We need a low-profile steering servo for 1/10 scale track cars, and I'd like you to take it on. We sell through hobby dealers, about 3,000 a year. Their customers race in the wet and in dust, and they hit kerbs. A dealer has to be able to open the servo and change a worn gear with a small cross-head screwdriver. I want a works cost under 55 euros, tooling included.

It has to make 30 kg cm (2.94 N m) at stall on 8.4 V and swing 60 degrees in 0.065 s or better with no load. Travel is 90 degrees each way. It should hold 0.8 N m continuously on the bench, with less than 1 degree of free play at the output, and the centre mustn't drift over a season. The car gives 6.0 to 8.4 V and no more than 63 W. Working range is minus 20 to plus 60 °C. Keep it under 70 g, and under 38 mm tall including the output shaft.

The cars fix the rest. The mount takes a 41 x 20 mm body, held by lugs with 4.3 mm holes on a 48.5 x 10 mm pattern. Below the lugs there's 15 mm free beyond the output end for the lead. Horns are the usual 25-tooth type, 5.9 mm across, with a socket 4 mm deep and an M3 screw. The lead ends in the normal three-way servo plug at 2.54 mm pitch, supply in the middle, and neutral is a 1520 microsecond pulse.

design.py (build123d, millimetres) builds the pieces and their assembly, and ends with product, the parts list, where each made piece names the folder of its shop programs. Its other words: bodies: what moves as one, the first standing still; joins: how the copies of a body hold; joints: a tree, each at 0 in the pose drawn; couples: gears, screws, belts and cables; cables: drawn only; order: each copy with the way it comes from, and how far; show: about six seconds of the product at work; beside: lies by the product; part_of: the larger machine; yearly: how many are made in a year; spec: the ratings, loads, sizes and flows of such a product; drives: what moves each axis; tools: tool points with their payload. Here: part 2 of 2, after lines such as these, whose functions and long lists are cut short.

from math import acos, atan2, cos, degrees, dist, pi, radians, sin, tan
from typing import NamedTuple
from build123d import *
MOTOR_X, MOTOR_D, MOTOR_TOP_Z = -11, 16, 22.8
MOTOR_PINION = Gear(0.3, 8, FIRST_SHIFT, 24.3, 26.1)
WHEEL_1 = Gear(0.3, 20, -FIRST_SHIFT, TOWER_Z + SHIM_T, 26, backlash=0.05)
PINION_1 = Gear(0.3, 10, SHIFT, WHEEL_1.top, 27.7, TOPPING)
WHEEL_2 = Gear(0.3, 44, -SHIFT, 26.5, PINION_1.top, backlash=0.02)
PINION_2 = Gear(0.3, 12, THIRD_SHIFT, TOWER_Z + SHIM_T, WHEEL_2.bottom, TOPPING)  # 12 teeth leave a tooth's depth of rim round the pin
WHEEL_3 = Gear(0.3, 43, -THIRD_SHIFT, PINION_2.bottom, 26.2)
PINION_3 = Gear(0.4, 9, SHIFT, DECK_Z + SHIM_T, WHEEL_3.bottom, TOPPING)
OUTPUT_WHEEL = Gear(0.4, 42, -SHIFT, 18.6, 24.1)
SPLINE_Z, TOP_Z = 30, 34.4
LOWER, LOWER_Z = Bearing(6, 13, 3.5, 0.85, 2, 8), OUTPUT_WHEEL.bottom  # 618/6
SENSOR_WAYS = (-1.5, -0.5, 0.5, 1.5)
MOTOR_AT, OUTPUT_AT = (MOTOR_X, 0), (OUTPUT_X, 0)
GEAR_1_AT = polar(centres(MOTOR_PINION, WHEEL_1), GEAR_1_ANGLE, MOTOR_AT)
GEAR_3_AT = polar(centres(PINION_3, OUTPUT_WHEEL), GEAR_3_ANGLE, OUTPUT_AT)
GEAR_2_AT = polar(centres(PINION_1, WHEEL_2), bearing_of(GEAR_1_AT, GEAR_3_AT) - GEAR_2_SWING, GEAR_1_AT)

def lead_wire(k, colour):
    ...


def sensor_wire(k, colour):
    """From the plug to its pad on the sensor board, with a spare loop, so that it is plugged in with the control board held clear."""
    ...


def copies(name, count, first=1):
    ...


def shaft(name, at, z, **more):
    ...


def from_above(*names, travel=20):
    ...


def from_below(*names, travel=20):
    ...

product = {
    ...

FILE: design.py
    "joins": [
        ["Motor pinion-1", "Motor rotor-1", "glue"],
        *[[f"{nth} pinion-1", f"{nth} wheel-1", "press"] for nth in ("First", "Second", "Third")],
        *[[pin, "Middle case-1", "press"] for pin in (*copies("Short pin", 2), "Long pin-1")],
        ["Lower bearing outer ring-1", "Output gear-1", "press"],
        ["Shaft seal-1", "Output gear-1", "press"],  # stretched on
        ["Gasket-2", "Middle case-1", "press"],  # stretched on
        ["Magnet carrier-1", "Output gear-1", "glue"],
        ["Magnet-1", "Magnet carrier-1", "glue"],
        ["Control board-1", "Motor stator-1", "solder"],
        ["Sensor socket-1", "Control board-1", "solder"],
        ["Sensor plug-1", "Sensor socket-1", "press"],
        ["Insulator-1", "Bottom cover-1", "glue"],
        ["Gap pad-1", "Insulator-1", "glue"],
    ],
    "joints": [
        shaft("output", OUTPUT_AT, LOWER_Z + LOWER.width / 2, range=[-90, 90], lifts_off=True),  # the controller's limits, with no stop; it lifts off only while the top cover is off
        shaft("gear 3", GEAR_3_AT, PINION_3.top),
        shaft("gear 2", GEAR_2_AT, PINION_2.top, lifts_off=True),  # only while the top cover is off
        shaft("gear 1", GEAR_1_AT, PINION_1.bottom),
        shaft("rotor", MOTOR_AT, MOTOR_TOP_Z),
    ],
    "couples": [
        {"follows": "gear 3", "drive": "output", "ratio": -OUTPUT_WHEEL.teeth / PINION_3.teeth, "between": ["Third pinion-1", "Output gear-1"]},
        {"follows": "gear 2", "drive": "gear 3", "ratio": -WHEEL_3.teeth / PINION_2.teeth, "between": ["Second pinion-1", "Third wheel-1"]},
        {"follows": "gear 1", "drive": "gear 2", "ratio": -WHEEL_2.teeth / PINION_1.teeth, "between": ["First pinion-1", "Second wheel-1"]},
        {"follows": "rotor", "drive": "gear 1", "ratio": -WHEEL_1.teeth / MOTOR_PINION.teeth, "between": ["Motor pinion-1", "First wheel-1"]},
    ],
    # 24 mN m x 183.9 gives the stall torque down to an efficiency of 67 %; greased it is 82 %, and each servo's current limit is trimmed to 2.94 N m.
    # 33,500 rpm / 183.9 = 60 degrees in 0.055 s. These torques need the top cover on: it carries the pins' upper ends and the upper bearing.
    # The continuous one is an estimate: 2.5 A, 3.9 W in the hot winding and 0.4 W on the boards warm the case by 47 K in still air.
    "drives": [{"joint": "output", "by": ["Motor stator-1", "Motor rotor-1"], "rated": 0.9, "peak": 2.94, "speed": 1090, "brake": False}],
    "tools": [{"on": "Output gear-1", "at": [*OUTPUT_AT, TOP_Z], "payload_kg": 1}],
    # Supply rail: 6.0 to 8.4 V from the receiver, 6.2 A at stall and 7.5 A at most, by the red and brown wires to J1 of the control board.
    # Bridge rail: the same behind the 2 milliohm shunt, to three gate drivers and half bridges of 35 A, which hold the motor's three phase pins (J2) to 10 A.
    # Logic rail: 3.3 V, 35 mA from regulator U2, for the controller, the motor's Hall switches (five pins, J3) and the angle sensor.
    # Angle sensor: 14 bits over I2C, by four wires from socket J4. Command, serial bus and calibration: the orange wire to J1.
    # There is no brake or stop button: the controller opens the bridge on stall, heat, low voltage or loss of signal.
    "cables": [
        *[lead_wire(k, colour) for k, colour in ((-1, "brown"), (0, "red"), (1, "orange"))],
        *[sensor_wire(k, colour) for k, colour in zip(SENSOR_WAYS, ("red", "black", "yellow", "white"))],
    ],
    "order": [
        {"put": ["Middle case-1"]},
        {"group": "motor", "steps": [{"put": ["Motor stator-1", "Motor rotor-1"]}, from_above("Motor pinion-1")]},
        from_below("@motor", travel=30),
        from_above(*copies("Motor screw", 2)),
        from_above(*copies("Short pin", 2), "Long pin-1"),
        from_below("Sensor board-1"),
        from_below(*copies("Sensor screw", 2)),
        from_below("Grommet-1"),
        {"group": "control", "steps": [{"put": ["Control board-1"]}, from_above("Sensor socket-1"), {"put": ["Sensor plug-1"], "from": [-1, 0, 0], "travel": 2}]},
        from_below("@control"),
        from_below("Gasket-1"),
        {"group": "bottom", "steps": [{"put": ["Bottom cover-1"]}, from_above("Insulator-1"), from_above("Gap pad-1")]},
        from_below("@bottom"),
        from_below(*copies("Screw seal", 4)),
        from_below(*copies("Bottom screw", 4)),
        from_above("Gasket-2"),
        {"group": "carrier", "steps": [{"put": ["Magnet carrier-1"]}, from_below("Magnet-1")]},
        {"group": "output", "steps": [{"put": ["Output gear-1"]}, from_below("@carrier"), from_below("Lower bearing inner ring-1", "Lower bearing outer ring-1")]},
        from_above("@output"),
        from_above(*copies("Shim", 3)),
        {"group": "gear 3", "steps": [{"put": ["Third pinion-1"]}, from_above("Third wheel-1")]},
        from_above("@gear 3"),
        {"group": "gear 1", "steps": [{"put": ["First pinion-1"]}, from_below("First wheel-1")]},
        from_above("@gear 1"),
        {"group": "gear 2", "steps": [{"put": ["Second pinion-1"]}, from_above("Second wheel-1")]},
        from_above("@gear 2"),
        from_above("Upper bearing inner ring-1", "Upper bearing outer ring-1"),
        from_above("Shaft seal-1"),
        from_above("Plug-1"),
        from_above("Top cover-1"),
        from_above(*copies("Screw seal", 4, 5)),
        from_above(*copies("Top screw", 4)),
        # The magnet may lie at any angle: neutral, end points and current limit are stored in the closed servo, through its lead
    ],
    "beside": ["Top cover-1", *copies("Top screw", 4), *copies("Screw seal", 4, 5)],
    "show": [
        {"move": {"output": 45}, "seconds": 1.2},
        {"move": {"output": -45}, "seconds": 1.6},
        {"move": {"output": 90}, "seconds": 2},
        {"move": {"output": 0}, "seconds": 1.4},
    ],
    "spec": {"grams": 66, "volts": 8.4, "watts": 63, "mates": [["Output gear-1", "M3"]], "loads": [{"joint": "output", "newton_metres": 2.94}]},
}
